We are a consumer drone brand and have our aircraft made under contract. Our beginners want a palm-sized brushless quadcopter with guarded propellers, flown indoors through video goggles.

1. Volume: 20,000 a year.
2. Size and mass: 75 mm class, measured diagonally between motors. No more than 50 g ready to fly.
3. Battery: the single-cell sticks our customers already own, 3.8 V, 550 mAh, 64 x 17 mm and 6 to 7 mm thick, with a two-pin PH 2.0 plug. They are changed by hand between flights.
4. Endurance: four minutes of mixed flying per charge, at a mean draw of no more than 29 W.
5. Guarding: a flat wall must touch the guard before any blade, with the aircraft level or leaning up to 45 degrees into the wall.
6. Crashes: it must fly again after twenty falls from 1 m onto a wooden floor, in any attitude.
7. View: in brisk flight the aircraft leans 20 to 30 degrees, and the pilot must then see roughly straight ahead.
8. Radio: control on 2.4 GHz; video on 5.8 GHz at no more than 25 mW. Both must hold at 40 m indoors.
9. Repair: customers replace propellers, motors and the outer cover at home with a small screwdriver and no soldering. Electronics on the common 26 x 26 mm whoop pattern must fit.
10. Cost: no more than 45 US dollars ex works, with cell. Tooling must be recovered in the first year.
11. Maker: a contract manufacturer of small electronic goods and toys. It has metal pressing, plastics moulding, electronics placement, sheet forming, machining, printing, die cutting and hand assembly, with the usual suppliers of motors, cells, radio modules, springs, rubber parts and fasteners.

## Design

## What the brief asks of 42 grams

I budget 28.4 g for the aircraft and about 13.5 g for the cell, so 42 g. Each rotor lifts 10.5 g in hover.

A 1 m fall stopped in 10 mm averages 1000/10 = 100 g. On the whole aircraft that is 0.042 x 981 = 41 N, my crash load. A hard floor can give higher peaks.

The cell holds 3.8 x 0.55 = 2.09 Wh. At 29 W that lasts 4.3 minutes, so there is little power to waste.

## Fitting four discs round a board

The 75 mm diagonal puts the motors 53 mm apart, at x and y ±26.5 mm.

| Choice | Option | Result |
|---|---|---|
| Propeller | 31 mm | Ideal hover power rises by 40/31, or 29 % |
| | **40 mm** | Tips pass 3.0 mm outside the board's edge |
| | 45 mm | Tips pass 0.5 mm from the board's edge |
| Board | Square to the frame | Its posts stand 19.1 mm from a motor axis, inside the 20 mm disc |
| | **Turned 45 degrees** | Its posts stand between the ducts, 18.4 mm from the centre |
| Motor | **0703, 1.9 g** | 42 g in all |
| | Twice the mass | 42 + 7.6 = 49.6 g, with only 0.4 g left under the limit |
| Cell holder | Closed tray and door | 64 x 49 x 1.2 mm of PP is 3.4 g, plus a second moulding |
| | **Sprung cradle in the frame** | No extra piece |

The cost aim settles the last choice: the cradle comes out of the mould with the frame.

## Guarding the blades

Each duct wall is 1.3 mm thick at its foot and rises from 10 to 15.5 mm above the ground. Its outer face at the rim is 2.25 mm beyond the blade tips, and the tips rise about 1.5 mm over the rim. A flat wall therefore meets the rim first up to a lean of about 50 degrees.

Raising the rims 5 mm would wrap the blades, but four rings of 136 mm girth and 1.3 mm wall add 3.2 g. I keep them low. Toward the board they drop to 12.4 mm, which leaves the electronics open to the air that the propellers draw in.

## Rotor torque

Full throttle should give about 23 g per rotor, an estimate still to be tested. The ideal power for that is 1.95 W. At 40 % efficiency the shaft needs 4.9 W, which at 38,000 rpm is 1.2 mN·m.

A 19,000 rpm/V motor gives 0.50 mN·m per ampere: 1.2 mN·m at 2.4 A lasting, and 2.5 mN·m at the controller's 5 A. Allowing for the motors' own losses, full throttle may draw 14 A in all, or 3.5 A each, and some 17 A in all on a full cell. That is above the lasting rating, so it is for bursts only. No gearing is needed.

Two brass bushes guide each 1 mm shaft. A clip and washers below take the 0.23 N of thrust. Three M1.4 x 3 screws hold the motor: 1.5 mm passes through the seat and 1.5 mm threads into the base.

The propeller presses onto the shaft, so no screw is needed. The press force is estimated at 30 N, and the seat's 3 mm bore lets a screwdriver tip back the shaft.

## Holding the cell

Two arched straps, 1 mm thick, press the cell up against a bar. The free opening is 5.8 mm, so a 6 mm cell is squeezed by 0.2 mm and a 7 mm cell by 1.2 mm.

For a 6.5 mm cell I estimate 13 N of grip. With friction of 0.25 on two faces it slides at 6.5 N, which is 49 times the cell's weight. Two lugs stop its nose in frontal crashes and set the balance.

## Camera and aerials

The camera looks up 25 degrees, the middle of the flying lean. Camera and 25 mW transmitter are one bought unit. It snaps into a fork with two backstops behind its boards, so a knock on the lens runs into the mount's webs.

The video antenna leaves the tail of the canopy and leans 14 degrees left, 1.5 mm clear of the propeller's disc. The receiver's bared aerial is 31 mm, a quarter wave at 2.4 GHz, and stands free between and behind the rear ducts.

## Pieces and how they are made

| Piece | Material | Process | What it asks of the shape |
|---|---|---|---|
| Frame | PP | Injection moulding, no slides | Bar and straps never overlap from above; duct walls drafted 1 degree |
| Propellers, two hands | PA6 | Injection moulding, two cavities | Trailing edge no thinner than 0.5 mm |
| Camera mount | PA6 | Injection moulding | Windows under the barbs for the core |
| Canopy | PC, 0.4 mm | Vacuum forming, then routing | One hump that narrows upward |
| Flight board | FR4, 1 mm | Etched, parts placed on both sides | Open corner notches for grommets |

PP bends and springs back in a crash, and it is light: the 5.5 g frame would weigh 7 g in nylon. One board carries processor, receiver and all four motor controllers, which saves a second board and its wiring.

Bought parts are the bare flight board, motors, camera unit, video antenna, cell, battery lead, grommets, plugs, sockets and screws.

## Leads, assembly and service

Each motor's three leads run inward under the duct to a plug beneath the board. The battery lead loops down behind the cradle.

1. Screw the motors to the frame from below.
2. Solder the battery lead, aerial and video lead to the board, fit its grommets, thread the aerial through the frame's grooves and lower the board over the posts.
3. Add the camera mount and drive the front and rear post screws.
4. Snap in the camera, plug in its lead and snap in the antenna.
5. Fit the canopy with the two side screws.
6. Plug in the motors, press on the propellers, slide in the cell and plug it in.

A motor change takes three screws, one plug and moving the propeller to the new shaft. The USB socket faces down and is reached with the cell out.

## Check against the brief

| Target | Verdict |
|---|---|
| 20,000 a year | Met: moulded, formed and bought pieces; over 250 days it is 80 aircraft a day, or 160 shots of the propeller mould |
| 75 mm class | Met: 74.95 mm |
| 50 g | Met: 42 g, with the cell's mass estimated and 8 g left for the catch |
| Customers' cells, changed by hand | To be tested for 6 mm, which is held lightly, and 6.5 mm, which strains the PP close to its limit; missed for 7 mm, as such a cell would leave a set in the cradle |
| Four minutes at 29 W | To be tested: 4.3 minutes only if the cell gives all its 2.09 Wh, and four take 93 % of it. That mixed flying averages no more than 29 W isn't shown, and must be measured |
| Wall meets guard first, to 45 degrees | Met: about 50 degrees |
| Twenty falls from 1 m | Missed tail first, as the cell slides out; other attitudes to be tested |
| View ahead at 20 to 30 degrees of lean | Met: within 5 degrees |
| Radio bands and 25 mW | Met by the bought unit and the receiver |
| 40 m indoors | To be tested |
| Home repair | Met for the canopy; propellers and motors to be tested, as both changes need a propeller pulled off and pressed on. The struts would not bear the 30 N pull, so a way to hold the motor or prise the hub off its bell must be worked out |
| 26 x 26 mm electronics | Met for the mounting pattern; the sockets and tall parts of other boards are to be tested for clearance |
| 45 dollars, tooling in a year | Not costed; served by the one-shot frame without slides, the single board and the formed canopy. Parts, labour and moulds must be quoted, and the moulds spread over 20,000 aircraft |
| Maker's processes | Met for moulding, sheet forming, routing, parts placement and assembly; the bare board must be bought in, as etching isn't on the list |

Weak spots:

- The guards do not keep fingers out from above, and a blow that flexes a ring by more than about 1.1 mm can reach the blades. So the controller must be set to cut all four motors when a rotor is blocked, and the leaflet must tell beginners to disarm before picking the aircraft up and to unplug the cell before touching a propeller.
- A tail-first crash at 100 g pushes the cell with 13 N, twice the 6.5 N that holds it, so it can slide out. A 6 mm cell goes soonest, as its grip is only about 4 N. A catch behind the cell, opened by hand, must hold 2 x 13 = 26 N by itself, as a springy stop peaks at twice its average. Its spring and its root are still to be worked out: it must clear the plug and the lead's loop, and leave the mould without slides.
- The cradle's strain is estimated at 1.14 % with a 6.5 mm cell, close to what PP recovers from, so the leaflet must also tell owners to store the aircraft without its cell. The runners above the cell keep a 7 mm one from rising, so the straps bend by up to 0.85 mm instead of 0.35 mm, and strain by 1.14 x 0.85/0.35 = 2.8 %. The runners must be raised and straps and bar made thinner, which costs most of the grip, as it falls with the cube of their thickness. How thin they can be and still carry the cell in a flat fall is to be worked out together with the catch.
- The camera mount's first resonance is estimated at 590 to 980 Hz. Hover stays below it, but full throttle, at 633 Hz, may excite it and shake the picture. The mount's webs must be stiffened until even the low estimate lies well above 633 Hz.

The model that follows still lacks the catch, the softer cradle and the stiffer camera mount. Before release it must have them, and be weighed, timed in flight, dropped in every attitude and tried with a blocked rotor and with 6, 6.5 and 7 mm cells.

design.py (build123d, millimetres) builds the pieces and their assembly, and ends with product, the parts list, where each made piece names the folder of its shop programs. Its other words: bodies: what moves as one, the first standing still; joins: how the copies of a body hold; joints: a tree, each at 0 in the pose drawn; flexible: thin and springy; cables: drawn only; order: each copy with the way it comes from, and how far; show: about six seconds of the product at work; yearly: how many are made in a year; spec: the ratings, loads, sizes and flows of such a product; drives: what moves each axis; balances: it walks, flies, swims or balances. Part 1 of 2:

FILE: design.py
"""75 mm single-cell brushless whoop. The nose points to -y, the aircraft's left is +x; it stands on its battery cradle."""

import functools
import math

from build123d import *


# Layout
ARM = 26.5  # motor axes from the centre, in x and y
BOARD_PATTERN = 26
POST_R = BOARD_PATTERN / math.sqrt(2)
# rotor: place, the way its leads leave (toward the centre), angle of its blades
ROTORS = {"front left": ((ARM, -ARM), 135, 28), "front right": ((-ARM, -ARM), 45, 15), "rear right": ((-ARM, ARM), 315, 87), "rear left": ((ARM, ARM), 225, 44)}
POSTS = {"front": (0, -POST_R), "rear": (0, POST_R), "left": (POST_R, 0), "right": (-POST_R, 0)}

# Frame
DUCT_R, DUCT_WALL, ARC_WALL = 21.7, 1.3, 1.2  # to the middle of the wall
DUCT_Z, DECK_Z, LIP_Z = 10, 12.4, 15.5  # the ducts' underside, their low inner arcs, their rim
WEB_R = 4.8
WEB_AT = ARM + math.sqrt((DUCT_R + WEB_R) ** 2 - ARM**2)
RIB, ROOT_R = 1.1, 0.5
SEAT_Z, SEAT_T, SEAT_D, SEAT_BORE = 5.4, 1.5, 10.4, 3
STRUT_W, STRUT_SPREAD = 1.5, 18
STRUT_TOP = [(0, SEAT_Z), (12.4, SEAT_Z), (18.2, 11.2), (DUCT_R, 11.2)]  # a sweep up from the seat, and a knee into the duct
STRUT_UNDER = [(0, SEAT_Z - SEAT_T), (12.8, SEAT_Z - SEAT_T), (18.9, DUCT_Z), (DUCT_R, DUCT_Z)]
STRUT_SWEEP, STRUT_KNEE, STRUT_BLEND = 12, 2.5, 1.2
MOTOR_PCD, SCREW_D, SCREW_CLEAR = 6.6, 1.4, 1.6
BOSS_D, BOSS_Z, BOSS_CORE, PIN_D, PILOT_D = 4.8, 12.8, 2.8, 2.6, 0.95
AERIAL_X, AERIAL_Z, AERIAL_WAY = 3.3, 11.5, 1  # the receiver's coax is threaded through a groove over the rear rib and one under the web
GROOVE_Y = WEB_AT - math.sqrt(WEB_R**2 - AERIAL_X**2)

# Cell and cradle: two arched straps, which are leaf springs, press the cell up against a bar
CELL_W, CELL_T, CELL_L, CELL_CAP = 17, 6.5, 64, 5
CELL_FRONT, CELL_Z = -33, 1.5  # against the stops, where the aircraft balances
CELL_TOP = CELL_Z + CELL_T
CRADLE_W, CRADLE_L, SIDE_T, SIDE_H = 18, 14.4, 1.2, 4.8  # the sides stay low, so that the motors' plugs go in over them
HANGER = [(9.6, 0), (12.9, DUCT_Z), (12.9, 11.4), (10.6, 11.4), (10, DUCT_Z), (8.8, SIDE_H)]  # from the skid up to a duct, seen from the side
STRAP_T, STRAP_Z, STRAP_RISE = 1, 0.2, 0.5
PAD_X, PAD_W, PAD_H, PAD_RAMP = 3, 4.4, 0.5, 1.6
BAR_W, BAR_T, BAR_DRAFT, BAR_RAMP = 3.6, 2.1, 3, 0.5
BAR_ROOT, BAR_FOOT = 1, 7.2  # the bar blends into its posts, and these spread into the sides
PAD_IN, BAR_IN = 0.35, 0.35  # drawn free: the cell bends straps and bar back by about so much, and is gripped with 13 N; cells of 6 to 7 fit
BAR_Z = CELL_TOP - BAR_IN
RUNNER_W, RUNNER_TOP = 2, 10.9  # under the front and rear posts they keep the cell level, and off the struts and the USB socket
RUNNERS = [[(-21, 0.4), (-20.2, 0), (-16.6, 0), (-14, 1.2)], [(16.5, 0.4), (17.1, 0), (19.6, 0), (21.2, 1.2)]]  # their soles over the cell, ramped toward the rear
STOP_W, STOP_Z, STOP_BRACE = 3, 4.4, 4  # two lugs before the cell's nose

# Motor 0703, from its seat
BASE_T, BASE_D, LOBE_D, COLUMN_D, SHOULDER_D = 1.5, 6, 2.8, 2.8, 3.4
STATOR_D, STATOR_H, STATOR_Z, TEETH, TOOTH_W = 7, 3, 3.2, 9, 0.6
AIR_GAP, POLES = 0.15, 12
BELL_D, YOKE_T, YOKE_Z, BELL_TOP, CAP_T = 9.2, 0.5, 2.7, 7.6, 0.5
SHAFT_D, SHAFT_OUT, GROOVE_D = 1, 4.6, 0.7
BUSH_D, BUSH_L, COLUMN_TOP, RECESS = 2, 1.5, 6.4, 0.6
WASHER_D, WASHER_T, CLIP_T, END_PLAY = 2, 0.15, 0.2, 0.04

# Propeller, from the hub's underside. Nylon fills the thin blades where polycarbonate would not
PROP_D, BLADES, PROP_LIFT = 40, 4, 0.4
HUB_D, HUB_H, DOME_H, HUB_WALL = 9.2, 8.6, 3.1, 0.9
PROP_BOSS_D, PROP_BORE, PROP_GRIP, BORE_DEPTH, VENT_D = 2.8, 1.2, 0.93, 5.2, 0.6
PROP_Z = SEAT_Z + BELL_TOP + PROP_LIFT
BLADE_ROWS = [
    # along, trailing edge (across, up), leading edge (across, up), camber, thickness
    (2.6, -2.6, 0.5, 2.8, 5.3, 0.45, 1.0),
    (4.4, -2.1, 0.5, 4.5, 5.15, 0.5, 0.95),
    (6.5, -1.6, 0.6, 5.7, 4.9, 0.55, 0.9),
    (9.0, -1.1, 0.75, 6.1, 4.55, 0.5, 0.8),
    (12.0, -0.6, 1.05, 5.9, 4.2, 0.45, 0.75),
    (15.7, -0.25, 1.45, 5.15, 3.8, 0.3, 0.7),
    (20.3, 0.05, 2.1, 3.8, 3.3, 0.15, 0.65),
]
TRAILING_T = 0.5  # the nose is round; the trailing edge keeps the least land that the mould fills
AEROFOIL = [(0, 0), (0.2, 0.6), (0.45, 0.95), (0.7, 1)]  # share of the chord from the trailing edge, and of the thickness over that edge's
BLADE_NOSE = [(0.9, 0.9), (0.975, 0.55), (1, 0)]  # share of the chord, and of the thickness

# Flight board, square to its own axes and turned 45 degrees in the frame
BOARD_W, BOARD_T, BOARD_TURN, NOTCH_D, NOTCH_MOUTH = 29, 1, 45, 3.6, 3
GROMMET_D, GROMMET_LIP, GROMMET_SQUEEZE = 4.8, 1.3, 0.15  # a lip as fitted, and how much thicker it is when free
BOARD_Z = BOSS_Z + GROMMET_LIP
EYE_Z = BOARD_Z + BOARD_T + GROMMET_LIP
SOCKET_OUT, SOCKET_ALONG, PLUG_PITCH = 12.8, 4.4, 1.25
TAIL, TAIL_L, TAIL_OFF, TAIL_HOLE, PLUG_FLANGE = 0.32, 2.3, 0.45, 0.5, 0.9  # the sockets' solder tails, and the plugs' grip
SOCKET_L, SOCKET_W, SOCKET_H, PLUG_L, PLUG_W, PLUG_H, SOCKET_FLOOR = 5.5, 3.2, 4.2, 4.3, 2.2, 4.2, 1  # Molex PicoBlade, 3 ways
SOCKETS = {"front left": (SOCKET_ALONG, -SOCKET_OUT, 0), "rear left": (SOCKET_OUT, -SOCKET_ALONG, 90), "rear right": (-SOCKET_ALONG, SOCKET_OUT, 180), "front right": (-SOCKET_OUT, SOCKET_ALONG, 270)}
BATTERY_PADS = {"+": (12.6, 3.9), "-": (3.9, 12.6)}
VIDEO_PADS = [(4.9, 5 + 1.4 * k) for k in range(4)]  # 5 V, ground, video in, video out
AERIAL_PAD, SCREEN_PAD = (-8.4, -13.3), (-6.7, -13.5)  # the coax's core and its screen
AERIAL_L = 31  # the bared end, a quarter wave at 2.4 GHz

# Camera: its own z is the line of sight, from the front of the lens; its y is up
CAMERA_TILT, LENS_AT = 25, (0, -17.6, 32)
CAMERA = Plane(LENS_AT, x_dir=(1, 0, 0), z_dir=(0, -math.cos(math.radians(CAMERA_TILT)), math.sin(math.radians(CAMERA_TILT))))
LENS_D, LENS_L, GLASS_D, LENS_THREAD = 9.4, 2.8, 5, 7
HOLDER_D, HOLDER_W, HOLDER_FRONT, HOLDER_STEP, HOLDER_BACK = 8, 9.4, 4.4, 7, 11.4
SENSOR_BOARD, VTX_BOARD, PCB_T, VTX_GAP = (13, 11), (15, 12.5), 0.8, 1.6
VTX_FRONT = HOLDER_BACK + PCB_T + VTX_GAP
VTX_BACK = VTX_FRONT + PCB_T
SH_SOCKET, SH_PLUG, SH_FLOOR, SH_PITCH, SH_UP = (6, 2.9, 4.3), (5, 2, 5), 1.3, 1, 2.8  # JST SH, 4 ways, on the transmitter's back
BALUN_D, BALUN_L, WHIP_D, ANTENNA_L = 3.8, 11.5, 2.3, 28
ANTENNA_RISE, ANTENNA_SWING = 4, 14  # its clip lets it lean left only so far that it stays outside the propeller's disc

# Camera mount, from the underside of its eyes
EYE_D, EYE_T, RELIEF = 4.8, 1, 0.9  # between the eyes it stands clear of the board's parts
FORK_T, FORK_TOP, FORK_BARB, SNAP_GRIP = 1.4, 3.6, 0.55, 0.04
TOWER = [(3.4, -15.4), (6, -12.9), (6, -7.9)]  # half of its plan
CHEEK_Y, CHEEK_LEAN = -9.4, 4  # the cheeks' back edge, on which the mould shuts
WEB_T, BACKSTOP_TOP, BACKSTOP_HEEL = 1.25, 3.5, 1.2
BEAM_Y, BEAM = -1.2, [(5.2, 3.9), (5.2, 10.4), (7, 10.4), (12.6, 4), (14.4, EYE_T)]  # half of the cross beam's upper edge
BRACE, BRACE_H, TIE_Y = [(5.4, -10.4), (13.2, -1.6)], 3.5, -9.1
SIDE_TAB = [(11.6, -0.3), (11.6, -EYE_D / 2)]
CLIP_Y, CLIP_L, CLIP_WALL, CLIP_H, CLIP_BARB, BARB_L = 13.9, 4.2, 0.85, 6, 0.35, 2
CLIP_AXIS, CLIP_ALONG = 4, 3.4  # the antenna's height in the clip, and its root before the clip's middle
CLIP = Location((0, CLIP_Y), -ANTENNA_SWING)
CLIP_BED = Plane((0, 0, CLIP_AXIS), x_dir=(1, 0, 0), z_dir=(0, math.cos(math.radians(ANTENNA_RISE)), math.sin(math.radians(ANTENNA_RISE))))  # its y points down
ANTENNA = Plane(Pos(0, 0, EYE_Z) * CLIP * CLIP_BED.offset(-CLIP_ALONG).location)
SIGHT = Plane(CAMERA.origin - Vector(0, 0, EYE_Z), CAMERA.x_dir, CAMERA.z_dir)  # the camera, as the mount sees it
BARB_UP = math.sqrt((HOLDER_D / 2) ** 2 - (HOLDER_D / 2 - FORK_BARB) ** 2)  # where the barbs meet the holder and the balun, over their axes
CLIP_BARB_UP = math.sqrt((BALUN_D / 2) ** 2 - (BALUN_D / 2 - CLIP_BARB) ** 2)

# Canopy
SHEET, LENS_HOLE = 0.4, 10.2
EAR_Z = EYE_Z + EYE_T
CANOPY_ROWS = [
    # height over the ears; nose, its half width; front waist; side lobe: reach, middle, half width, scoop; rear waist; tail, its half width
    (0.0, -23.1, 5.0, 9.0, -10.2, 20.6, 0.0, 5.5, 16.1, 11.0, 9.0, 28.0, 9.6),
    (0.2, -22.3, 4.6, 8.6, -9.7, 19.4, 0.0, 4.9, 15.3, 10.0, 8.6, 27.5, 8.4),
    (1.6, -21.4, 4.6, 8.5, -9.5, 17.8, 0.0, 4.5, 14.7, 8.4, 8.2, 27.0, 5.8),
    (3.6, -20.3, 4.6, 8.4, -9.3, 15.0, 0.0, 4.3, 14.3, 7.0, 7.8, 26.0, 3.2),
    (5.6, -19.3, 4.7, 8.4, -9.2, 12.0, -0.2, 4.2, 12.4, 6.2, 7.4, 22.5, 2.4),
    (8.4, -17.8, 4.8, 8.3, -9.1, 10.1, -0.8, 4.0, 10.3, 5.6, 6.6, 14.0, 2.2),
    (11.4, -16.3, 4.9, 8.2, -9.1, 9.6, -1.6, 3.6, 9.7, 5.6, 5.0, 7.6, 2.6),
    (14.4, -14.9, 5.0, 8.0, -9.2, 9.1, -2.6, 3.1, 9.2, 6.0, 2.6, 3.6, 2.8),
    (17.0, -13.7, 4.9, 7.6, -9.5, 8.4, -4.0, 2.6, 8.5, 5.9, 0.2, 0.8, 2.8),
    (18.7, -11.9, 4.0, 6.2, -9.4, 6.6, -5.2, 1.9, 6.7, 4.6, -2.0, -1.6, 2.2),
    (19.3, -9.3, 2.2, 3.4, -8.0, 3.6, -5.9, 1.0, 3.7, 2.5, -4.2, -4.0, 1.2),
    (19.5, -7.1, 0.5, 0.8, -6.8, 0.8, -6.4, 0.2, 0.8, 0.6, -5.9, -5.8, 0.3),
]
# the trim line's left half: corners and their radii, from the nose to the tail
CANOPY_TRIM = [(5, -23.8, 4.8), (8.5, -10.5, 13), (23.2, -4.4, 5), (23.2, 4.4, 5), (7.6, 9.8, 12), (4.6, 20.4, 0.8)]

# Screws and battery plug
POST_SCREW_D, POST_SCREW_L, POST_HEAD_D, MOTOR_SCREW_L, MOTOR_HEAD_D = 1.2, 5, 3.2, 3, 2.4
PH_PLUG, PH_SHELL, PH_PITCH, PH_PIN, PH_PIN_IN = (4.8, 4.5, 3.3), (5.9, 6, 4.5), 2, 0.5, 3.2  # JST PH, 2 ways

UP = (Align.CENTER, Align.CENTER, Align.MIN)
DOWN = (Align.CENTER, Align.CENTER, Align.MAX)
AFT = (Align.CENTER, Align.MIN, Align.CENTER)


def both_sides(half):
    """A closed outline from its half at +x."""
    return [*half, *((-p[0], *p[1:]) for p in reversed(half))]


def turned(points):
    """A ring or disc about z, from the (r, z) corners of its section."""
    with BuildPart() as part:
        with BuildSketch(Plane.XZ):
            Polygon(*points, align=None)
        revolve(axis=Axis.Z)
    return part.part


def ring(outer, inner, height):
    with BuildPart() as part:
        Cylinder(outer / 2, height, align=UP)
        Cylinder(inner / 2, height, align=UP, mode=Mode.SUBTRACT)
    return part.part


# ---------------------------------------------------------------- frame


def motor_basket():
    """A motor's seat and the three pairs of struts that carry it up to the duct; the leads leave toward +x."""
    with BuildPart() as strut:
        with BuildSketch(Plane.XZ):
            with BuildLine():
                for line, ends in ((STRUT_TOP, 0), (STRUT_UNDER, -1)):
                    FilletPolyline(*line, radius=[STRUT_SWEEP, STRUT_KNEE])
                    Line(STRUT_TOP[ends], STRUT_UNDER[ends])
            make_face()
        extrude(amount=STRUT_W / 2, both=True)
        with BuildSketch(Plane.XY.offset(DUCT_Z)), Locations((DUCT_R - ARC_WALL / 2 + 0.1 - STRUT_BLEND, 0)):  # it flares into the duct's wall
            Rectangle(STRUT_BLEND + 0.3, STRUT_W + 2 * STRUT_BLEND, align=(Align.MIN, Align.CENTER))
            with GridLocations(1, STRUT_W + 2 * STRUT_BLEND, 1, 2):
                Circle(STRUT_BLEND, mode=Mode.SUBTRACT)
        extrude(amount=STRUT_TOP[-1][1] - DUCT_Z)
    with BuildPart() as basket:
        with Locations((0, 0, SEAT_Z)):
            Cylinder(SEAT_D / 2, SEAT_T, align=DOWN)
        for side in (-1, 1):
            with PolarLocations(0, 3, side * STRUT_SPREAD):
                add(strut.part)
        fillet(basket.edges().filter_by(Axis.Z).filter_by(lambda e: abs(math.hypot(e.center().X, e.center().Y) - SEAT_D / 2) < 0.01 and abs(e.center().Y) > 0.01), 0.8)
        with BuildSketch():
            Circle(SEAT_BORE / 2)
            with PolarLocations(MOTOR_PCD / 2, 3, 60):  # three M1.4 on a 6.6 circle
                Circle(SCREW_CLEAR / 2)
        extrude(amount=SEAT_Z, mode=Mode.SUBTRACT)
    return basket.part


def wall_arc(radius, start, sweep, top, thick=DUCT_WALL):
    """A stretch of the wall that runs round the ducts and the webs between them; it thins by 1 degree a side toward the rim."""
    foot, lip = thick / 2, thick / 2 - (top - DUCT_Z) * math.tan(math.radians(1))
    with BuildPart() as wall:
        with BuildSketch(Plane.XZ.rotated((0, 0, start))) as section:
            Polygon((radius - foot, DUCT_Z), (radius + foot, DUCT_Z), (radius + lip, top), (radius - lip, top), align=None)
            fillet(section.vertices().group_by(Axis.Y)[-1], 0.3)
        revolve(axis=Axis.Z, revolution_arc=sweep)
    return wall.part


def strap_arch(up):
    """Three points of a strap across the cell, so far above its underside."""
    return [(-CRADLE_W / 2, STRAP_Z + up), (0, STRAP_Z + STRAP_RISE + up), (CRADLE_W / 2, STRAP_Z + up)]


def bar_wedge():
    """The posts of the bar over the cell, seen from the side: the mould's halves shut on their slopes."""
    top = BAR_Z + BAR_T
    return both_sides([(BAR_W / 2 + top * math.tan(math.radians(BAR_DRAFT)), 0), (BAR_W / 2, top)])


def cradle():
    """The straps and the bar, with their ramped pads, between two skids that hang from the ducts and take the landings."""
    inside, outside, draft = CRADLE_W / 2, CRADLE_W / 2 + SIDE_T, 0.1
    pad_top, front, rear = CELL_Z + PAD_IN, bar_wedge()[0][0] - draft, CRADLE_L / 2
    with BuildPart() as strap:
        with BuildSketch(Plane.XZ):
            with BuildLine():
                under, over = strap_arch(0), strap_arch(STRAP_T)
                ThreePointArc(*under)
                ThreePointArc(*over)
                for k in (0, -1):
                    Polyline(under[k], *((p[0] + math.copysign(ROOT_R, p[0]), p[1]) for p in (under[k], over[k])), over[k])
            make_face()
            with Locations((-PAD_X, pad_top - PAD_H), (PAD_X, pad_top - PAD_H)):
                Ellipse(PAD_W / 2, PAD_H)
        extrude(amount=CRADLE_L, both=True)
        with BuildSketch(Plane.YZ):
            Polygon((front + draft, 0), (rear, 0), (rear, CELL_Z), (rear - PAD_RAMP, pad_top + 0.05), (front + PAD_RAMP, pad_top + 0.05), (front + draft - CELL_Z * math.tan(math.radians(BAR_DRAFT)), CELL_Z), align=None)
        extrude(amount=outside, both=True, mode=Mode.INTERSECT)
    with BuildPart() as side:
        for outline in (both_sides(HANGER), bar_wedge()):
            with BuildSketch(Plane.YZ.offset(inside)):
                Polygon(*outline, align=None)
            extrude(amount=2 * SIDE_T)
        with BuildSketch(Plane.XZ):
            Polygon((inside + 2 * draft, 0), (outside, 0), (outside + draft, DECK_Z), (inside + draft / 2, DECK_Z), align=None)
        extrude(amount=ARM, both=True, mode=Mode.INTERSECT)
    with BuildPart() as root:  # over a strap the side is drafted the other way, and blends into it
        with BuildSketch(Plane.XZ):
            Polygon((inside - 0.4, STRAP_Z + STRAP_T), (outside - 0.3, STRAP_Z + ROOT_R), (outside - 0.3, SIDE_H), (inside + draft / 2, SIDE_H), (inside, STRAP_Z + STRAP_T + 0.4), align=None)
        extrude(amount=rear, both=True)
        with BuildSketch(Plane.YZ):
            Polygon(*bar_wedge(), align=None)
        extrude(amount=outside, mode=Mode.SUBTRACT)
    with BuildPart() as gussets:  # either side of a post, drafted like the side under them
        with BuildSketch(Plane.YZ.offset(inside)):
            Polygon(*both_sides([(BAR_FOOT / 2, SIDE_H), (BAR_W / 2, BAR_Z + BAR_T)]), align=None)
            Polygon(*bar_wedge(), align=None, mode=Mode.SUBTRACT)
        extrude(amount=2 * SIDE_T)
        with BuildSketch(Plane.XZ):
            Polygon((inside + draft / 2, SIDE_H), (outside, SIDE_H), (outside - draft / 2, BAR_Z + BAR_T), (inside + draft, BAR_Z + BAR_T), align=None)
        extrude(amount=BAR_FOOT, both=True, mode=Mode.INTERSECT)
    with BuildPart() as bar:  # only its pad touches the cell, so that it springs like the straps
        with BuildSketch(Plane.XZ):
            with Locations((0, CELL_TOP - BAR_ROOT)):
                Rectangle(CRADLE_W + 2 * ROOT_R, 2 * BAR_T, align=(Align.CENTER, Align.MIN))
            with Locations((0, CELL_TOP)):
                RectangleRounded(CRADLE_W + 3 * draft, CELL_T, BAR_ROOT, align=(Align.CENTER, Align.MAX), mode=Mode.SUBTRACT)
        extrude(amount=BAR_W, both=True)
        with BuildSketch(Plane.YZ):
            Polygon(*bar_wedge(), align=None)
        extrude(amount=outside, both=True, mode=Mode.INTERSECT)
    with BuildPart() as bar_pad:
        with BuildSketch(Plane.XZ):
            Polygon(*both_sides([(PAD_X, BAR_Z), (PAD_X + PAD_W / 2, CELL_TOP)]), align=None)
        extrude(amount=BAR_W, both=True)
        with BuildSketch(Plane.YZ):
            Polygon(*both_sides([(BAR_W / 2 - BAR_RAMP, BAR_Z), (BAR_W / 2, CELL_TOP)]), align=None)
        extrude(amount=inside, both=True, mode=Mode.INTERSECT)
    with BuildPart() as part:
        add(side.part)
        add(root.part)
        add(gussets.part)
        mirror(about=Plane.YZ)
        add(strap.part)
        add(mirror(strap.part, Plane.XZ, mode=Mode.PRIVATE))
        add(bar.part)
        add(bar_pad.part)
        for sole in RUNNERS:
            with BuildSketch(*(Plane.YZ.offset(x - RUNNER_W / 2) for x in (-PAD_X, PAD_X))):
                Polygon(*((y, CELL_TOP + up) for y, up in sole), (sole[-1][0], RUNNER_TOP), (sole[0][0], RUNNER_TOP), align=None)
            extrude(amount=RUNNER_W)
    return part.part


def cell_stop():
    """A braced lug under the wall of the front left duct, which the cell's nose meets."""
    x = ARM - math.sqrt(DUCT_R**2 - (CELL_FRONT - RIB / 2 + ARM) ** 2)
    with BuildPart() as stop:
        with BuildSketch(Plane.XY.offset(DUCT_Z)), Locations((ARM, -ARM)):
            Circle(DUCT_R + DUCT_WALL / 2)
            Circle(DUCT_R - DUCT_WALL / 2, mode=Mode.SUBTRACT)
        extrude(amount=STOP_Z - DUCT_Z, taper=1)
        with BuildSketch(Plane.YZ):
            Polygon((CELL_FRONT - RIB / 2, STOP_Z), (CELL_FRONT - RIB / 2, DUCT_Z), (CELL_FRONT - RIB - STOP_BRACE, DUCT_Z), align=None)
        extrude(amount=ARM / 2, mode=Mode.INTERSECT)
        with BuildSketch(Plane.XY.offset(DUCT_Z + 0.6)), Locations((x, CELL_FRONT - RIB / 2)):
            RectangleRounded(STOP_W, RIB + 0.06, 0.3)
        extrude(amount=STOP_Z - DUCT_Z - 0.6, taper=0.6)
    return stop.part


def aerial_groove(y, way):
    """A round-bottomed groove along y for the receiver's coax, open upward (1) or downward (-1)."""
    with BuildPart() as groove:
        with BuildSketch(Plane.XZ.offset(-y)), Locations((AERIAL_X, AERIAL_Z + way)):
            SlotCenterToCenter(2, AERIAL_WAY, rotation=90)
        extrude(amount=1.7, both=True)
    return groove.part


def post():
    """A cored boss for the grommet to stand on, and a pin through it with the screw's pilot hole."""
    pin, pilot, root, draft = PIN_D / 2, PILOT_D / 2, 0.2, 0.05
    return turned([(BOSS_CORE / 2, DUCT_Z), (BOSS_D / 2 + 0.05, DUCT_Z), (BOSS_D / 2, BOSS_Z), (pin + draft + root, BOSS_Z), (pin + draft, BOSS_Z + root), (pin, EYE_Z - 0.15), (pin - 0.15, EYE_Z),
                   (POST_SCREW_D / 2, EYE_Z), (pilot + draft / 2, EYE_Z - 0.3), (pilot - draft / 2, BOSS_Z - RIB), (BOSS_CORE / 2 - 0.05, BOSS_Z - RIB)])


@functools.cache
def make_frame():
    touch = math.degrees(math.asin((WEB_AT - ARM) / (DUCT_R + WEB_R)))  # where a web leaves the duct
    with BuildPart() as bay:  # between two ducts, the ribs that carry a post
        with BuildSketch(Plane.XY.offset(DUCT_Z)):
            with Locations((0, POST_R)):
                Rectangle(ARM, RIB)
                Rectangle(RIB, WEB_AT - WEB_R - POST_R, align=(Align.CENTER, Align.MIN))
                Circle(BOSS_D / 2 - 0.3, mode=Mode.SUBTRACT)
            with Locations((-ARM, ARM), (ARM, ARM)):
                Circle(DUCT_R, mode=Mode.SUBTRACT)
        extrude(amount=DECK_Z - DUCT_Z - 0.4)
    with BuildPart() as frame:
        with PolarLocations(0, 4):
            add(wall_arc(DUCT_R, touch - 90, 270 - 2 * touch, LIP_Z).moved(Pos(ARM, ARM)))
            add(wall_arc(WEB_R, 180 + touch, 180 - 2 * touch, LIP_Z).moved(Pos(0, WEB_AT)))
            add(wall_arc(DUCT_R, 178, 94, DECK_Z, ARC_WALL).moved(Pos(ARM, ARM)))
            add(bay.part)
        with Locations(*(Location((*at, 0), inward) for at, inward, _ in ROTORS.values())):
            add(motor_basket())
        with Locations(*POSTS.values()):
            add(post())
        add(cradle())
        add(cell_stop())
        add(mirror(cell_stop(), Plane.YZ, mode=Mode.PRIVATE))
        add(aerial_groove(POST_R, 1), mode=Mode.SUBTRACT)
        add(aerial_groove(GROOVE_Y, -1), mode=Mode.SUBTRACT)
    return frame.part


# ---------------------------------------------------------------- propellers


def blade_line(row, lift):
    """Points of a blade's section from the trailing edge to the nose: lift is 1 on its back, 0 in its middle, -1 on its face."""
    x, y0, z0, y1, z1, camber, thickness = row
    steep = math.hypot(1, (z1 - z0) / (y1 - y0))
    stations = [*((t, TRAILING_T + (thickness - TRAILING_T) * share) for t, share in AEROFOIL), *((t, thickness * share) for t, share in BLADE_NOSE)]
    return [Vector(x, y0 + (y1 - y0) * t, z0 + (z1 - z0) * t + (4 * camber * t * (1 - t) + lift * wall / 2) * steep) for t, wall in stations]


def blade():
    sections, steps = [], [math.sqrt(1 - t) for t, _ in AEROFOIL + BLADE_NOSE[:-1]]
    for row in BLADE_ROWS:
        skin = blade_line(row, 1) + blade_line(row, -1)[-2::-1]
        sections.append(Face(Wire([Edge.make_spline(skin, parameters=[*(-s for s in steps), 0, *steps[::-1]]), Edge.make_line(skin[-1], skin[0])])))
    with BuildPart() as part:
        loft(sections)
        Cylinder(PROP_D / 2, 2 * HUB_H, mode=Mode.INTERSECT)
    return part.part


@functools.cache
def make_propeller_ccw():
    r, shoulder, land = HUB_D / 2, HUB_H - DOME_H, 0.9
    with BuildPart() as propeller:
        with BuildSketch(Plane.XZ):
            with BuildLine():
                Polyline((land, HUB_H), (0, HUB_H), (0, 0), (r, 0), (r, shoulder))
                EllipticalCenterArc((land, shoulder), r - land, DOME_H, start_angle=0, arc_size=90)
            make_face()
        revolve(axis=Axis.Z)
        with PolarLocations(0, BLADES):
            add(blade())
        with BuildSketch(Plane.XZ) as hollow:  # the hub is cored round its boss
            Polygon((PROP_BOSS_D / 2, 0), (r - HUB_WALL, 0), (r - HUB_WALL - 0.1, shoulder + 0.6), (PROP_BOSS_D / 2 + 0.1, HUB_H - HUB_WALL), align=None)
            fillet(hollow.vertices().sort_by(Axis.Y)[2:], 0.5)
        revolve(axis=Axis.Z, mode=Mode.SUBTRACT)
        Cylinder(PROP_BOSS_D / 2, PROP_LIFT, align=DOWN)  # the boss seats on the motor's bell
        with BuildSketch(Plane.XY.offset(-PROP_LIFT)):  # three flats grip the 1 mm shaft, and go on and off with about 30 N
            Circle(PROP_BORE / 2)
            RegularPolygon(PROP_GRIP / 2, 3, major_radius=False, mode=Mode.INTERSECT)
        extrude(amount=PROP_LIFT + BORE_DEPTH, mode=Mode.SUBTRACT)
        add(turned([(0, -PROP_LIFT), (PROP_BORE / 2 + 0.15, -PROP_LIFT), (VENT_D / 2, 0.2), (VENT_D / 2, BORE_DEPTH), (VENT_D / 2 - 0.03, HUB_H), (0, HUB_H)]), mode=Mode.SUBTRACT)  # lead-in and vent
    return propeller.part


def make_propeller_cw():
    with BuildPart() as propeller:
        add(mirror(make_propeller_ccw(), Plane.XZ, mode=Mode.PRIVATE))
    return propeller.part


# ---------------------------------------------------------------- canopy


def canopy_net():
    """Closed level lines of the canopy from the flange to the crown, each as the control points of a spline."""
    rows = CANOPY_ROWS
    for _ in range(2):  # round the corners between the rows
        blend = [[p + (q - p) * t for p, q in zip(a, b)] for a, b in zip(rows, rows[1:]) for t in (0.25, 0.75)]
        rows = [rows[0], *blend[1:-1], rows[-1]]
    net = []
    for z, nose, nose_half, wx, wy, reach, mid, half, scoop, rx, ry, tail, tail_half in rows:
        lobe = [(x, mid + half * t) for x, t in ((reach, -1), (reach, -0.62), (scoop, -0.36), (scoop, 0.36), (reach, 0.62), (reach, 1))]
        side = [(nose_half, nose), (wx, wy), *lobe, (rx, ry), (tail_half, tail)]
        corners = [Vector(x, y, SHEET + z) for x, y in both_sides(side)]
        net.append([p for a, b in zip(corners, corners[1:] + corners[:1]) for p in (a, (a + b) / 2)])
    return net


@functools.cache
def canopy_form(depth):
    """The canopy's hump and lobes as a solid, depth inside the outer skin."""
    net, sections = canopy_net(), []
    for i, line in enumerate(net):
        points, n = [], len(line)
        for k, p in enumerate(line):
            out = Vector(0, 0, 1)
            if 0 < i < len(net) - 1:
                out = (line[(k + 1) % n] - line[k - 1]).cross(net[i + 1][k] - net[i - 1][k]).normalized()
            points.append(p - out * depth)
        sections.append(Wire([Edge.make_bspline(points[-2:] + points[:-2], range(n + 1), 3, periodic=True)]))
    return Solid.make_loft(sections)


def canopy_trim():
    with BuildSketch() as trim:
        corners = both_sides(CANOPY_TRIM)
        with BuildLine():
            FilletPolyline([c[:2] for c in corners], radius=[c[2] for c in corners], close=True)
        make_face()
    return trim.sketch


@functools.cache
def make_canopy():
    with BuildPart() as canopy:
        Box(70, 70, SHEET, align=UP)
        add(canopy_form(0))
        add(canopy_form(SHEET), mode=Mode.SUBTRACT)
        extrude(canopy_trim(), amount=30, both=True, mode=Mode.INTERSECT)
        with BuildSketch(Plane(CAMERA.origin - Vector(0, 0, EAR_Z), CAMERA.x_dir, CAMERA.z_dir)):
            Circle(LENS_HOLE / 2)
        extrude(amount=-HOLDER_STEP, mode=Mode.SUBTRACT)
        with Locations(POSTS["left"], POSTS["right"]):
            Cylinder(SCREW_CLEAR / 2, 4 * SHEET, mode=Mode.SUBTRACT)
    return canopy.part


# ---------------------------------------------------------------- camera mount


def sighted(up, back):
    """A point of the camera, seen from the side of the mount."""
    point = SIGHT.from_local_coords((0, up, -back))
    return point.Y, point.Z


def backstop():
    """A web from the left cheek: the transmitter's lower edge stands on it, and it backs both boards, in line with their headers, to above the lens's axis."""
    foot, top = sighted(-VTX_BOARD[1] / 2, VTX_BACK), sighted(BACKSTOP_TOP + 0.8, VTX_BACK + 0.4)
    ledge = sighted(-VTX_BOARD[1] / 2, HOLDER_BACK)
    with BuildPart() as web:
        with BuildSketch(), Locations((TOWER[-1][0] - WEB_T / 2, 0)):
            Rectangle(WEB_T, ARM)
        extrude(amount=18, taper=0.6)
        with BuildSketch(Plane.YZ):
            Polygon((ledge[0] - 0.6, 0), (BACKSTOP_HEEL, 0), (BACKSTOP_HEEL, BEAM[0][1]), (top[0] + 1, top[1]), top, sighted(BACKSTOP_TOP, VTX_BACK), foot, ledge, (ledge[0] - 0.6, ledge[1]), align=None)
        extrude(amount=POST_R, mode=Mode.INTERSECT)
    return web.part


def antenna_clip():
    """Two jaws on a bed for the antenna's balun, each with a barb."""
    r, mouth = BALUN_D / 2 - SNAP_GRIP / 2, BALUN_D / 2 - CLIP_BARB
    with BuildPart() as clip:
        with BuildSketch():
            Rectangle(BALUN_D + 2 * CLIP_WALL, CLIP_L)
        extrude(amount=CLIP_H, taper=0.6)
        with BuildSketch(CLIP_BED):
            Circle(r)
            Polygon(*both_sides([(r, 0), (r + 0.04, -CLIP_H)]), align=None)
        extrude(amount=CLIP_L, both=True, mode=Mode.SUBTRACT)
        with BuildSketch(CLIP_BED):
            Polygon((r + 0.2, 0.6 - CLIP_BARB_UP), (mouth, -CLIP_BARB_UP), (mouth, -CLIP_BARB_UP - 0.2), (r + 0.2, -CLIP_BARB_UP - 0.8), align=None)
            mirror(about=Plane.YZ)
        extrude(amount=BARB_L / 2, both=True)
    return clip.part.moved(CLIP)


def clip_window():
    """The room under the clip's barbs, which the mould's core fills."""
    top = CLIP_AXIS + CLIP_BARB_UP
    with BuildPart() as window:
        with BuildSketch(Plane.XZ):
            Polygon(*both_sides([(BALUN_D / 2 + 0.06, 0), (BALUN_D / 2 + 0.02, top - 0.4), (BALUN_D / 2 - CLIP_BARB - 0.1, top + 0.15)]), align=None)
        extrude(amount=CLIP_L, both=True)
        with BuildSketch(Plane.YZ):
            Polygon(*both_sides([(BARB_L / 2 + 0.45, 0), (BARB_L / 2 + 0.15, top + 0.15)]), align=None)
        extrude(amount=BALUN_D, both=True, mode=Mode.INTERSECT)
    return window.part.moved(CLIP)


def fork_window():
    """The room under the fork's barbs, which the mould's core fills: its steel comes up behind the fork's seat."""
    r, mouth = HOLDER_D / 2, HOLDER_D / 2 - FORK_BARB
    with BuildPart() as window:
        with BuildSketch(SIGHT):
            Polygon(*both_sides([(r + 0.15, -ARM), (r + 0.02, BARB_UP - 0.55), (mouth - 0.1, BARB_UP + 0.14)]), align=None)
        extrude(amount=-ARM)
        front, up = sighted(BARB_UP - 0.55, HOLDER_STEP - FORK_T)
        with BuildSketch(Plane.YZ):
            Polygon((front - 0.9, 0), (0, 0), (0, up + 2), (front, up + 2), align=None)
        extrude(amount=POST_R, both=True, mode=Mode.INTERSECT)
        split(bisect_by=mount_back(), keep=Keep.BOTTOM)
    return window.part


@functools.cache
def make_camera_mount():
    """A tower whose tilted fork holds the lens holder against two backstops; a cross beam and a spine carry these to the side and rear screws."""
    with BuildPart() as beam:
        with BuildSketch(), Locations((0, BEAM_Y)):
            Rectangle(2 * POST_R, WEB_T)
        extrude(amount=BEAM[1][1], taper=0.6)
        with BuildSketch(Plane.XZ):
            Polygon(*both_sides([(BEAM[-1][0], 0), *BEAM[::-1]]), align=None)
        extrude(amount=POST_R, both=True, mode=Mode.INTERSECT)
    with BuildPart() as spine:
        with BuildSketch():
            Rectangle(WEB_T, 2 * POST_R)
        extrude(amount=BEAM[0][1], taper=0.6)
        with BuildSketch(Plane.YZ):
            end = CLIP_Y - CLIP_L / 2 + 0.3
            Polygon((BEAM_Y, 0), (end, 0), (end, RELIEF + 1), (CLIP_Y - CLIP_ALONG - 1, RELIEF + 1.4), (BEAM_Y, BEAM[0][1] - 0.2), align=None)
        extrude(amount=WEB_T, both=True, mode=Mode.INTERSECT)
    with BuildPart() as braces:  # from the tower's corners to the side eyes, and across under the camera's boards
        with BuildSketch():
            root, toe = (Vector(p) for p in BRACE)
            SlotCenterPoint((root + toe) / 2, root, WEB_T)
            mirror(about=Plane.YZ)
            with Locations((0, TIE_Y)):
                Rectangle(2 * TOWER[-1][0] - WEB_T, WEB_T)
        extrude(amount=BRACE_H, taper=0.6)
        with BuildSketch(Plane.XZ):
            Polygon(*both_sides([(BEAM[-1][0], 0), *BEAM[::-1]]), align=None)
        extrude(amount=POST_R, both=True, mode=Mode.INTERSECT)
    with BuildPart() as mount:
        with BuildSketch() as plan:
            Polygon(*both_sides(TOWER), align=None)
            fillet(plan.vertices().filter_by(lambda v: v.Y < CHEEK_Y), 1.2)
        extrude(amount=18, taper=0.6)
        split(bisect_by=SIGHT.offset(FORK_T - HOLDER_STEP), keep=Keep.BOTTOM)
        split(bisect_by=Plane(SIGHT.from_local_coords((0, FORK_TOP, 0)), z_dir=SIGHT.y_dir), keep=Keep.BOTTOM)
        split(bisect_by=mount_back(), keep=Keep.BOTTOM)
        add(backstop())
        add(mirror(backstop(), Plane.YZ, mode=Mode.PRIVATE))
        add(braces.part)
        add(mount_pocket(), mode=Mode.SUBTRACT)
        with BuildSketch(SIGHT):  # the holder snaps past the two barbs
            r, mouth = (HOLDER_D - SNAP_GRIP) / 2, HOLDER_D / 2 - FORK_BARB
            Circle(r)
            Polygon(*both_sides([(r, 0), (r, BARB_UP - 0.55), (mouth, BARB_UP), (mouth, BARB_UP + 0.3), (mouth + 0.6, FORK_TOP + 0.1)]), align=None)
        extrude(amount=-HOLDER_STEP, mode=Mode.SUBTRACT)
        add(fork_window(), mode=Mode.SUBTRACT)
        add(beam.part)
        add(spine.part)
        add(antenna_clip())
        with BuildSketch():
            Rectangle(2 * SIDE_TAB[0][0], 2 * (POST_R - EYE_D / 2 - 1.4))
        extrude(amount=RELIEF, taper=45, mode=Mode.SUBTRACT)
        with BuildSketch():  # the eyes and their tabs
            Polygon(*SIDE_TAB, (POST_R, -EYE_D / 2), (POST_R, EYE_D / 2), align=None)
            mirror(about=Plane.YZ)
            with Locations(POSTS["front"]):
                Rectangle(EYE_D, POST_R + TOWER[0][1] + 0.6, align=(Align.CENTER, Align.MIN))
            with Locations(POSTS["rear"]):
                Rectangle(EYE_D, POST_R - CLIP_Y - BARB_L / 2 + 0.2, align=(Align.CENTER, Align.MAX))
            with Locations(*POSTS.values()):
                Circle(EYE_D / 2)
        extrude(amount=EYE_T)
        add(clip_window(), mode=Mode.SUBTRACT)
        with Locations(*POSTS.values()):
            Cylinder(SCREW_CLEAR / 2, 4 * EYE_T, mode=Mode.SUBTRACT)
    return mount.part


def mount_back():
    lean = math.radians(CHEEK_LEAN)
    return Plane((0, CHEEK_Y, 0), z_dir=(0, math.cos(lean), math.sin(lean)))


def mount_pocket():
    """The room behind the fork, between the cheeks that keep the camera upright."""
    with BuildPart() as pocket:
        with BuildSketch() as plan:
            Polygon(*both_sides([(TOWER[0][0] - 0.5, TOWER[0][1] + 1.2), (HOLDER_W / 2 + 0.2, TOWER[1][1] + 0.6), (HOLDER_W / 2 + 0.2, -7)]), align=None)
            fillet(plan.vertices().filter_by(lambda v: v.Y < CHEEK_Y), 0.7)
        extrude(amount=18, taper=0.6)
        split(bisect_by=SIGHT.offset(-HOLDER_STEP), keep=Keep.BOTTOM)
        split(bisect_by=mount_back(), keep=Keep.BOTTOM)
    return pocket.part


# ---------------------------------------------------------------- flight board


def board_outline():
    """A square with a notch for a grommet in each corner, on the 26 x 26 whoop pattern."""
    with BuildSketch() as outline:
        Rectangle(BOARD_W, BOARD_W)
        with GridLocations(BOARD_PATTERN, BOARD_PATTERN, 2, 2):
            Circle(NOTCH_D / 2 + 1.2)
        with PolarLocations(POST_R, 4, 45):
            Circle(NOTCH_D / 2, mode=Mode.SUBTRACT)
            Polygon((0, -NOTCH_MOUTH / 2), (1.2, -NOTCH_MOUTH / 2), (1.2, -4), (4, -4), (4, 4), (1.2, 4), (1.2, NOTCH_MOUTH / 2), (0, NOTCH_MOUTH / 2), align=None, mode=Mode.SUBTRACT)
    return outline.sketch


def tails():
    return [Pos(k * PLUG_PITCH, -TAIL_OFF) for k in (-1, 0, 1)]


def make_flight_board():
    with BuildPart() as board:
        extrude(board_outline(), amount=BOARD_T)
        with Locations(*(Location((u, v), angle) for u, v, angle in SOCKETS.values())), Locations(*tails()):
            Cylinder(TAIL_HOLE / 2, BOARD_T, align=UP, mode=Mode.SUBTRACT)
    return board.part


def make_grommet():
    """Drawn free: the screw squeezes its lips by a tenth, and the notch its waist."""
    r, waist, foot, top = GROMMET_D / 2, NOTCH_D / 2 + 0.08, -GROMMET_SQUEEZE, 2 * GROMMET_LIP + BOARD_T + GROMMET_SQUEEZE
    with BuildPart() as grommet:
        add(turned([(PIN_D / 2, foot), (r, foot), (r, GROMMET_LIP), (waist, GROMMET_LIP), (waist, GROMMET_LIP + BOARD_T), (r, GROMMET_LIP + BOARD_T), (r, top), (PIN_D / 2, top)]))
        rims = grommet.edges().filter_by(GeomType.CIRCLE).filter_by(lambda e: e.radius > r - 0.01).sort_by(Axis.Z)
        fillet([rims[0], rims[-1]], 0.3)
    return grommet.part


def make_motor_socket():
    """It hangs under the board, open downward."""
    with BuildPart() as socket:
        Box(SOCKET_L, SOCKET_W, SOCKET_H, align=DOWN)
        with Locations((0, 0, -SOCKET_FLOOR)):
            Box(PLUG_L, PLUG_W, SOCKET_H, align=DOWN, mode=Mode.SUBTRACT)
        with Locations((0, SOCKET_W / 2, -SOCKET_FLOOR - 1)):  # keyway
            Box(1.2, 1.2, SOCKET_H, align=DOWN, mode=Mode.SUBTRACT)
        with Locations(*tails()):
            Box(TAIL, TAIL, TAIL_L, align=UP)
    return socket.part


def make_motor_plug():
    with BuildPart() as plug:
        Box(PLUG_L + 0.04, PLUG_W + 0.04, PLUG_H, align=DOWN)
        with Locations((0, PLUG_W / 2, -1.2)):  # key
            Box(1, 0.9, PLUG_H - 1.2, align=DOWN)
        with Locations((0, 0, -PLUG_H)):
            Box(SOCKET_L, SOCKET_W, PLUG_FLANGE, align=UP)
            with GridLocations(PLUG_PITCH, 1, 3, 1):
                Box(0.9, 1, 1.5, align=UP, mode=Mode.SUBTRACT)
    return plug.part


# ---------------------------------------------------------------- motor, bought as a unit


def make_motor_base():
    with BuildPart() as base:
        with BuildSketch() as plan:
            Circle(BASE_D / 2)
            with PolarLocations(MOTOR_PCD / 2, 3, 60):
                Circle(LOBE_D / 2)
            fillet([v for v in plan.vertices() if abs(math.hypot(v.X, v.Y) - BASE_D / 2) < 0.01 and abs(v.Y) > 0.01], 1)
            with PolarLocations(MOTOR_PCD / 2, 3, 60):
                Circle(SCREW_D / 2, mode=Mode.SUBTRACT)
        extrude(amount=BASE_T)
        Cylinder(SHOULDER_D / 2, STATOR_Z, align=UP)
        Cylinder(COLUMN_D / 2, COLUMN_TOP, align=UP)
        Cylinder(BUSH_D / 2, COLUMN_TOP, align=UP, mode=Mode.SUBTRACT)
        Cylinder(WASHER_D / 2 + 0.3, RECESS, align=UP, mode=Mode.SUBTRACT)
    return base.part


def make_motor_stator():
    """The stack of laminations: a ring, nine teeth and their shoes."""
    with BuildPart() as stator:
        with BuildSketch():
            Circle(STATOR_D / 2)
            Circle(STATOR_D / 2 - 0.3, mode=Mode.SUBTRACT)
            with PolarLocations(STATOR_D / 2, TEETH, 180 / TEETH):
                Rectangle(1.2, 0.5, mode=Mode.SUBTRACT)
            with PolarLocations(0, TEETH):
                Rectangle(STATOR_D / 2 - 0.15, TOOTH_W, align=(Align.MIN, Align.CENTER))
            Circle(SHOULDER_D / 2 + 0.1)
            Circle(COLUMN_D / 2, mode=Mode.SUBTRACT)
        extrude(amount=STATOR_H)
    return stator.part


def make_motor_winding():
    """A coil on each tooth, and the crossovers that join them in three phases."""
    root, tip = SHOULDER_D / 2 + 0.15, STATOR_D / 2 - 0.48
    with BuildPart() as coil:
        for x, width, end in ((root, 1.24, 0.45), (tip, 1.9, 0.6)):
            with BuildSketch(Plane.YZ.offset(x)), Locations((0, STATOR_H / 2)):
                RectangleRounded(width, STATOR_H + 2 * end, 0.4)
        loft()
        Box(STATOR_D, TOOTH_W, STATOR_H, align=UP, mode=Mode.SUBTRACT)
    with BuildPart() as winding:
        with PolarLocations(0, TEETH):
            add(coil.part)
        with Locations((0, 0, -0.7)):
            add(ring(2 * root + 1.2, 2 * root + 0.3, 0.45))
    return winding.part


def make_motor_bush():
    with BuildPart() as bush:
        add(ring(BUSH_D, SHAFT_D + 0.03, BUSH_L))
    return bush.part


def make_motor_yoke():
    with BuildPart() as yoke:
        add(ring(BELL_D, BELL_D - 2 * YOKE_T, BELL_TOP - CAP_T - YOKE_Z))
    return yoke.part


def make_motor_magnets():
    """Twelve poles, as one ring with a groove between neighbours."""
    with BuildPart() as magnets:
        add(ring(BELL_D - 2 * YOKE_T, STATOR_D + 2 * AIR_GAP, STATOR_H + 0.4))
        with PolarLocations(STATOR_D / 2 + AIR_GAP, POLES):
            Box(0.6, 0.25, 3 * STATOR_H, mode=Mode.SUBTRACT)
    return magnets.part


def make_motor_cap():
    boss = BELL_TOP - COLUMN_TOP - WASHER_T
    with BuildPart() as cap:
        add(turned([(SHAFT_D / 2, 0), (BELL_D / 2 - 0.3, 0), (BELL_D / 2, -0.3), (BELL_D / 2, -CAP_T), (1.2, -CAP_T), (1, -boss), (SHAFT_D / 2, -boss)]))
        with BuildSketch():  # cooling windows
            with PolarLocations(2.8, 4):
                SlotOverall(2.6, 1.5, rotation=90)
        extrude(amount=-CAP_T, mode=Mode.SUBTRACT)
    return cap.part


CLIP_Z = RECESS - END_PLAY - 2 * WASHER_T - CLIP_T


def make_motor_shaft():
    r, top, foot = SHAFT_D / 2, BELL_TOP + SHAFT_OUT, CLIP_Z - 0.4
    with BuildPart() as shaft:
        add(turned([(0, foot), (r, foot), (r, CLIP_Z), (GROOVE_D / 2, CLIP_Z), (GROOVE_D / 2, CLIP_Z + CLIP_T), (r, CLIP_Z + CLIP_T), (r, top - 0.3), (r - 0.15, top), (0, top)]))
    return shaft.part


def make_motor_washer():
    with BuildPart() as washer:
        add(ring(WASHER_D, SHAFT_D + 0.03, WASHER_T))
    return washer.part


def make_motor_clip():
    with BuildPart() as clip:
        add(ring(WASHER_D, GROOVE_D, CLIP_T))
        with Locations((0.6, 0, 0)):
            Box(1.2, GROOVE_D - 0.15, 1, mode=Mode.SUBTRACT)
    return clip.part


# ---------------------------------------------------------------- camera with its transmitter, bought as a unit


def make_lens_barrel():
    r = LENS_D / 2
    with BuildPart() as barrel:
        add(turned([(GLASS_D / 2, -0.9), (r - 1, -0.5), (r - 0.9, 0), (r - 0.25, 0), (r, -0.25), (r, -LENS_L), (LENS_THREAD / 2, -LENS_L), (LENS_THREAD / 2, -9), (1.5, -9), (1.5, -2), (GLASS_D / 2, -2)]))
    return barrel.part


def make_lens_glass():
    with BuildPart() as glass:
        with BuildSketch(Plane.XZ):
            with BuildLine():
                Polyline((0, -0.25), (0, -2), (GLASS_D / 2, -2), (GLASS_D / 2, -0.9))
                TangentArc((0, -0.25), (GLASS_D / 2, -0.9), tangent=(1, 0))
            make_face()
        revolve(axis=Axis.Z)
    return glass.part


def make_lens_holder():
    with BuildPart() as holder:
        with BuildSketch(Plane.XY.offset(-HOLDER_BACK)):
            RectangleRounded(HOLDER_W, HOLDER_W, 1.4)
        extrude(amount=HOLDER_BACK - HOLDER_STEP)
        with Locations((0, 0, -HOLDER_STEP)):
            Cylinder(HOLDER_D / 2, HOLDER_STEP - HOLDER_FRONT, align=UP)
        Cylinder(LENS_THREAD / 2, HOLDER_BACK, align=DOWN, mode=Mode.SUBTRACT)
    return holder.part


def make_sensor_board():
    with BuildPart() as board:
        with BuildSketch(Plane.XY.offset(-HOLDER_BACK)):
            RectangleRounded(*SENSOR_BOARD, 1)
        extrude(amount=-PCB_T)
        with Locations((0, 0, -HOLDER_BACK)):  # the image sensor
            Box(4.4, 4.4, 0.8, align=UP)
        with Locations((0, 0, -HOLDER_BACK - PCB_T)), GridLocations(SENSOR_BOARD[0] - 2.4, 1, 2, 1):  # headers to the transmitter
            Box(1.3, 5, VTX_GAP, align=DOWN)
    return board.part


def make_transmitter_board():
    with BuildPart() as board:
        with BuildSketch(Plane.XY.offset(-VTX_FRONT)):
            RectangleRounded(*VTX_BOARD, 1.5)
        extrude(amount=-PCB_T)
        with Locations((0, 0, -VTX_BACK)):  # radio chip, crystal, amplifier, channel button
            for x, y, *size in ((-1.3, -2.4, 6, 6, 0.9), (3.2, -0.4, 2, 2.5, 0.8), (3.2, -2.9, 2, 2, 0.8), (0, 5.3, 3, 1.5, 1)):
                with Locations((x, y)):
                    Box(*size, align=DOWN)
    return board.part


def make_video_socket():
    with BuildPart() as socket:
        Box(*SH_SOCKET, align=DOWN)
        with Locations((0, 0, -SH_FLOOR)):
            Box(*SH_PLUG, align=DOWN, mode=Mode.SUBTRACT)
            with Locations((0, SH_SOCKET[1] / 2)):  # keyway
                Box(1.2, 1.2, SH_PLUG[2], align=DOWN, mode=Mode.SUBTRACT)
    return socket.part


def make_video_plug():
    length, width, height = SH_PLUG
    with BuildPart() as plug:
        Box(length + 0.04, width + 0.04, height, align=DOWN)
        with Locations((0, width / 2, -0.5)):  # key
            Box(1, 0.8, height - 0.5, align=DOWN)
        with Locations((0, 0, -height)):
            Box(*SH_SOCKET[:2], PLUG_FLANGE, align=UP)
            with GridLocations(SH_PITCH, 1, 4, 1):
                Box(0.7, 0.9, 1.5, align=UP, mode=Mode.SUBTRACT)
    return plug.part


def make_video_antenna():
    """A sleeve dipole in heat-shrink, along z from its root."""
    with BuildPart() as antenna:
        add(turned([(0, 0), (0.9, 0), (BALUN_D / 2, 1.2), (BALUN_D / 2, BALUN_L - 1), (WHIP_D / 2 + 0.1, BALUN_L + 2), (WHIP_D / 2, ANTENNA_L), (0, ANTENNA_L)]))
        fillet(antenna.edges().filter_by(GeomType.CIRCLE).sort_by(Axis.Z)[-1], 0.6)
    return antenna.part


# ---------------------------------------------------------------- cell, plug and screws


def cell_section():
    with BuildSketch(Plane.XZ) as section:
        RectangleRounded(CELL_W, CELL_T, 2)
    return section.sketch


def make_cell():
    """The pouch of a stick cell. Like its cap and the plug, it lies along y, with the cap's end face at 0."""
    with BuildPart() as cell:
        extrude(cell_section().moved(Pos(0, -CELL_CAP)), amount=CELL_L - CELL_CAP)
        chamfer(cell.faces().sort_by(Axis.Y)[0].edges(), 0.8)
    return cell.part


def make_cell_contact():
    """A socket in the cap's nose, on the end of one of the pouch's tabs."""
    with BuildPart() as contact:
        with Locations((0, -CELL_CAP, 0)):
            Box(1.2, CELL_CAP + PH_PLUG[1], 1.4, align=AFT)
        with Locations((0, PH_PLUG[1] - PH_PIN_IN - 0.3, 0)):
            Box(PH_PIN, PH_PLUG[1], PH_PIN, align=AFT, mode=Mode.SUBTRACT)
    return contact.part

def make_end_cap():
    with BuildPart() as cap:
        extrude(cell_section(), amount=CELL_CAP)
        chamfer(cap.faces().sort_by(Axis.Y)[-1].edges(), 0.6)
        Box(*PH_PLUG, align=AFT)
        with Locations((0, 0, PH_PLUG[2] / 2)):  # key against reversed poles
            Box(1, PH_PLUG[1], 1, align=AFT)
        with GridLocations(PH_PITCH, 1, 2, 1):
            Box(1.2, 2 * (CELL_CAP + PH_PLUG[1]), 1.4, mode=Mode.SUBTRACT)
    return cap.part


def make_battery_plug():
    """The shroud on the lead, from its mouth."""
    with BuildPart() as plug:
        Box(*PH_SHELL, align=AFT)
        Box(PH_PLUG[0] - 0.04, PH_PLUG[1], PH_PLUG[2] - 0.04, align=AFT, mode=Mode.SUBTRACT)
        with Locations((0, 0, PH_SHELL[2] / 2)):  # keyway
            Box(1.3, PH_PLUG[1], 2, align=AFT, mode=Mode.SUBTRACT)
        with GridLocations(PH_PITCH, 1, 2, 1):
            Box(PH_PIN, PH_SHELL[1], PH_PIN, align=AFT, mode=Mode.SUBTRACT)
    return plug.part


def make_plug_pin():
    with BuildPart() as pin:
        with Locations((0, PH_PLUG[1] - PH_PIN_IN, 0)):
            Box(PH_PIN, PH_SHELL[1] - PH_PLUG[1] + PH_PIN_IN, PH_PIN, align=AFT)
    return pin.part


def cross_screw(d, length, head_d, head_h, flange_d=0):
    with BuildPart() as screw:
        Cylinder(head_d / 2, head_h, align=UP)
        fillet(screw.edges().sort_by(Axis.Z)[-1], head_h / 2)
        if flange_d:
            Cylinder(flange_d / 2, 0.3, align=UP)
        add(turned([(0, 0), (0, -length), (d / 2 - 0.2, -length), (d / 2, 0.2 - length), (d / 2, 0)]))
        for angle in (0, 90):  # cross recess
            with BuildSketch(Plane.XZ.rotated((0, 0, angle))):
                Polygon(*both_sides([(0.3, head_h - 0.6), (0.75, head_h)]), align=None)
            extrude(amount=0.18, both=True, mode=Mode.SUBTRACT)
    return screw.part


def make_post_screw():
    return cross_screw(POST_SCREW_D, POST_SCREW_L, 2.3, 0.9, POST_HEAD_D)


def make_motor_screw():
    return cross_screw(SCREW_D, MOTOR_SCREW_L, MOTOR_HEAD_D, 0.7)


# ---------------------------------------------------------------- places

SEAT = {name: Location((*at, SEAT_Z), inward) for name, (at, inward, _) in ROTORS.items()}
HUB = {name: Location((*at, PROP_Z), angle) for name, (at, _, angle) in ROTORS.items()}
BOARD = Location((0, 0, BOARD_Z), BOARD_TURN)
SOCKET = {name: BOARD * Location((u, v, 0), angle) for name in ROTORS for u, v, angle in [SOCKETS[name]]}
VIDEO_SOCKET = CAMERA.location * Pos(0, SH_UP, -VTX_BACK)
PLUG_AT = Vector(0, CELL_FRONT + CELL_L, CELL_Z + CELL_T / 2)


def in_motors(piece, *heights):
    return [seat * Pos(0, 0, z) * piece for z in heights for seat in SEAT.values()]


if __name__ == "__main__":
    cw, ccw, washer, contact, pin = make_propeller_cw(), make_propeller_ccw(), make_motor_washer(), make_cell_contact(), make_plug_pin()
    grommet, socket, plug, post_screw, motor_screw = make_grommet(), make_motor_socket(), make_motor_plug(), make_post_screw(), make_motor_screw()
    assembly = Compound(children=[
        make_frame(),  # Frame-1
        *in_motors(make_motor_base(), 0),  # Motor base
        *in_motors(make_motor_stator(), STATOR_Z),  # Motor stator
        *in_motors(make_motor_winding(), STATOR_Z),  # Motor winding
        *in_motors(make_motor_bush(), RECESS, COLUMN_TOP - BUSH_L),  # Motor bush
        *in_motors(make_motor_shaft(), 0),  # Motor shaft
        *in_motors(make_motor_cap(), BELL_TOP),  # Motor bell cap
        *in_motors(make_motor_yoke(), YOKE_Z),  # Motor rotor yoke
        *in_motors(make_motor_magnets(), STATOR_Z - 0.2),  # Motor magnet ring
        *in_motors(washer, CLIP_Z + CLIP_T, COLUMN_TOP),  # Motor brass washer
        *in_motors(washer, CLIP_Z + CLIP_T + WASHER_T),  # Motor plastic washer
        *in_motors(make_motor_clip(), CLIP_Z),  # Motor clip
        *[seat * hole * Pos(0, 0, -SEAT_T) * Rot(180, 0, 0) * motor_screw for seat in SEAT.values() for hole in PolarLocations(MOTOR_PCD / 2, 3, 60)],  # Motor screw
        HUB["front left"] * cw,  # Propeller CW-1
        HUB["rear right"] * cw,  # Propeller CW-2
        HUB["front right"] * ccw,  # Propeller CCW-1
        HUB["rear left"] * ccw,  # Propeller CCW-2
        BOARD * make_flight_board(),  # Flight board-1
        *[at * socket for at in SOCKET.values()],  # Motor socket
        *[at * Pos(0, 0, -SOCKET_FLOOR) * plug for at in SOCKET.values()],  # Motor plug
        *[Pos(*at, BOSS_Z) * grommet for at in POSTS.values()],  # Grommet
        Pos(0, 0, EYE_Z) * make_camera_mount(),  # Camera mount-1
        CAMERA.location * make_lens_barrel(),  # Camera lens barrel-1
        CAMERA.location * make_lens_glass(),  # Camera lens glass-1
        CAMERA.location * make_lens_holder(),  # Camera lens holder-1
        CAMERA.location * make_sensor_board(),  # Camera sensor board-1
        CAMERA.location * make_transmitter_board(),  # Video transmitter-1
        VIDEO_SOCKET * make_video_socket(),  # Video socket-1
        VIDEO_SOCKET * Pos(0, 0, -SH_FLOOR) * make_video_plug(),  # Video plug-1
        ANTENNA.location * make_video_antenna(),  # Video antenna-1
        Pos(0, 0, EAR_Z) * make_canopy(),  # Canopy-1
        *[Pos(*at, z) * post_screw for at, z in zip(POSTS.values(), (EAR_Z, EAR_Z, EAR_Z + SHEET, EAR_Z + SHEET))],  # Post screw
        Pos(PLUG_AT) * make_cell(),  # Cell-1
        Pos(PLUG_AT) * make_end_cap(),  # End cap-1
        *[Pos(PLUG_AT) * pole * contact for pole in GridLocations(PH_PITCH, 1, 2, 1)],  # Cell contact
        Pos(PLUG_AT) * make_battery_plug(),  # Battery plug-1
        *[Pos(PLUG_AT) * pole * pin for pole in GridLocations(PH_PITCH, 1, 2, 1)],  # Plug pin
    ])

MOTOR = "brushless outrunner motor 0703, 19000 KV, 3.8 V, shaft 1"
CAMERA_UNIT = "FPV camera with 5.8 GHz 25 mW video transmitter, 5 V 0.28 A"
CELL = "lithium polymer HV stick cell 1S, 3.8 V, 0.55 Ah, 50C, PH 2.0 plug"
BATTERY_LEAD = "PH 2.0 plug, 2 ways, with 22 AWG silicone leads"
FIXED = ["Motor base", "Motor stator", "Motor winding"]
TURNING = ["Motor shaft", "Motor bell cap", "Motor rotor yoke", "Motor magnet ring", "Motor plastic washer", "Motor clip"]
PROPELLERS = ["Propeller CW-1", "Propeller CCW-1", "Propeller CW-2", "Propeller CCW-2"]
CAMERA_PARTS = ["Camera lens barrel-1", "Camera lens glass-1", "Camera lens holder-1", "Camera sensor board-1", "Video transmitter-1", "Video socket-1"]
FOUR = range(1, 5)


def rotor_parts(n):
    return [*(f"{name}-{n}" for name in TURNING), f"Motor brass washer-{n}", f"Motor brass washer-{n + 4}"]
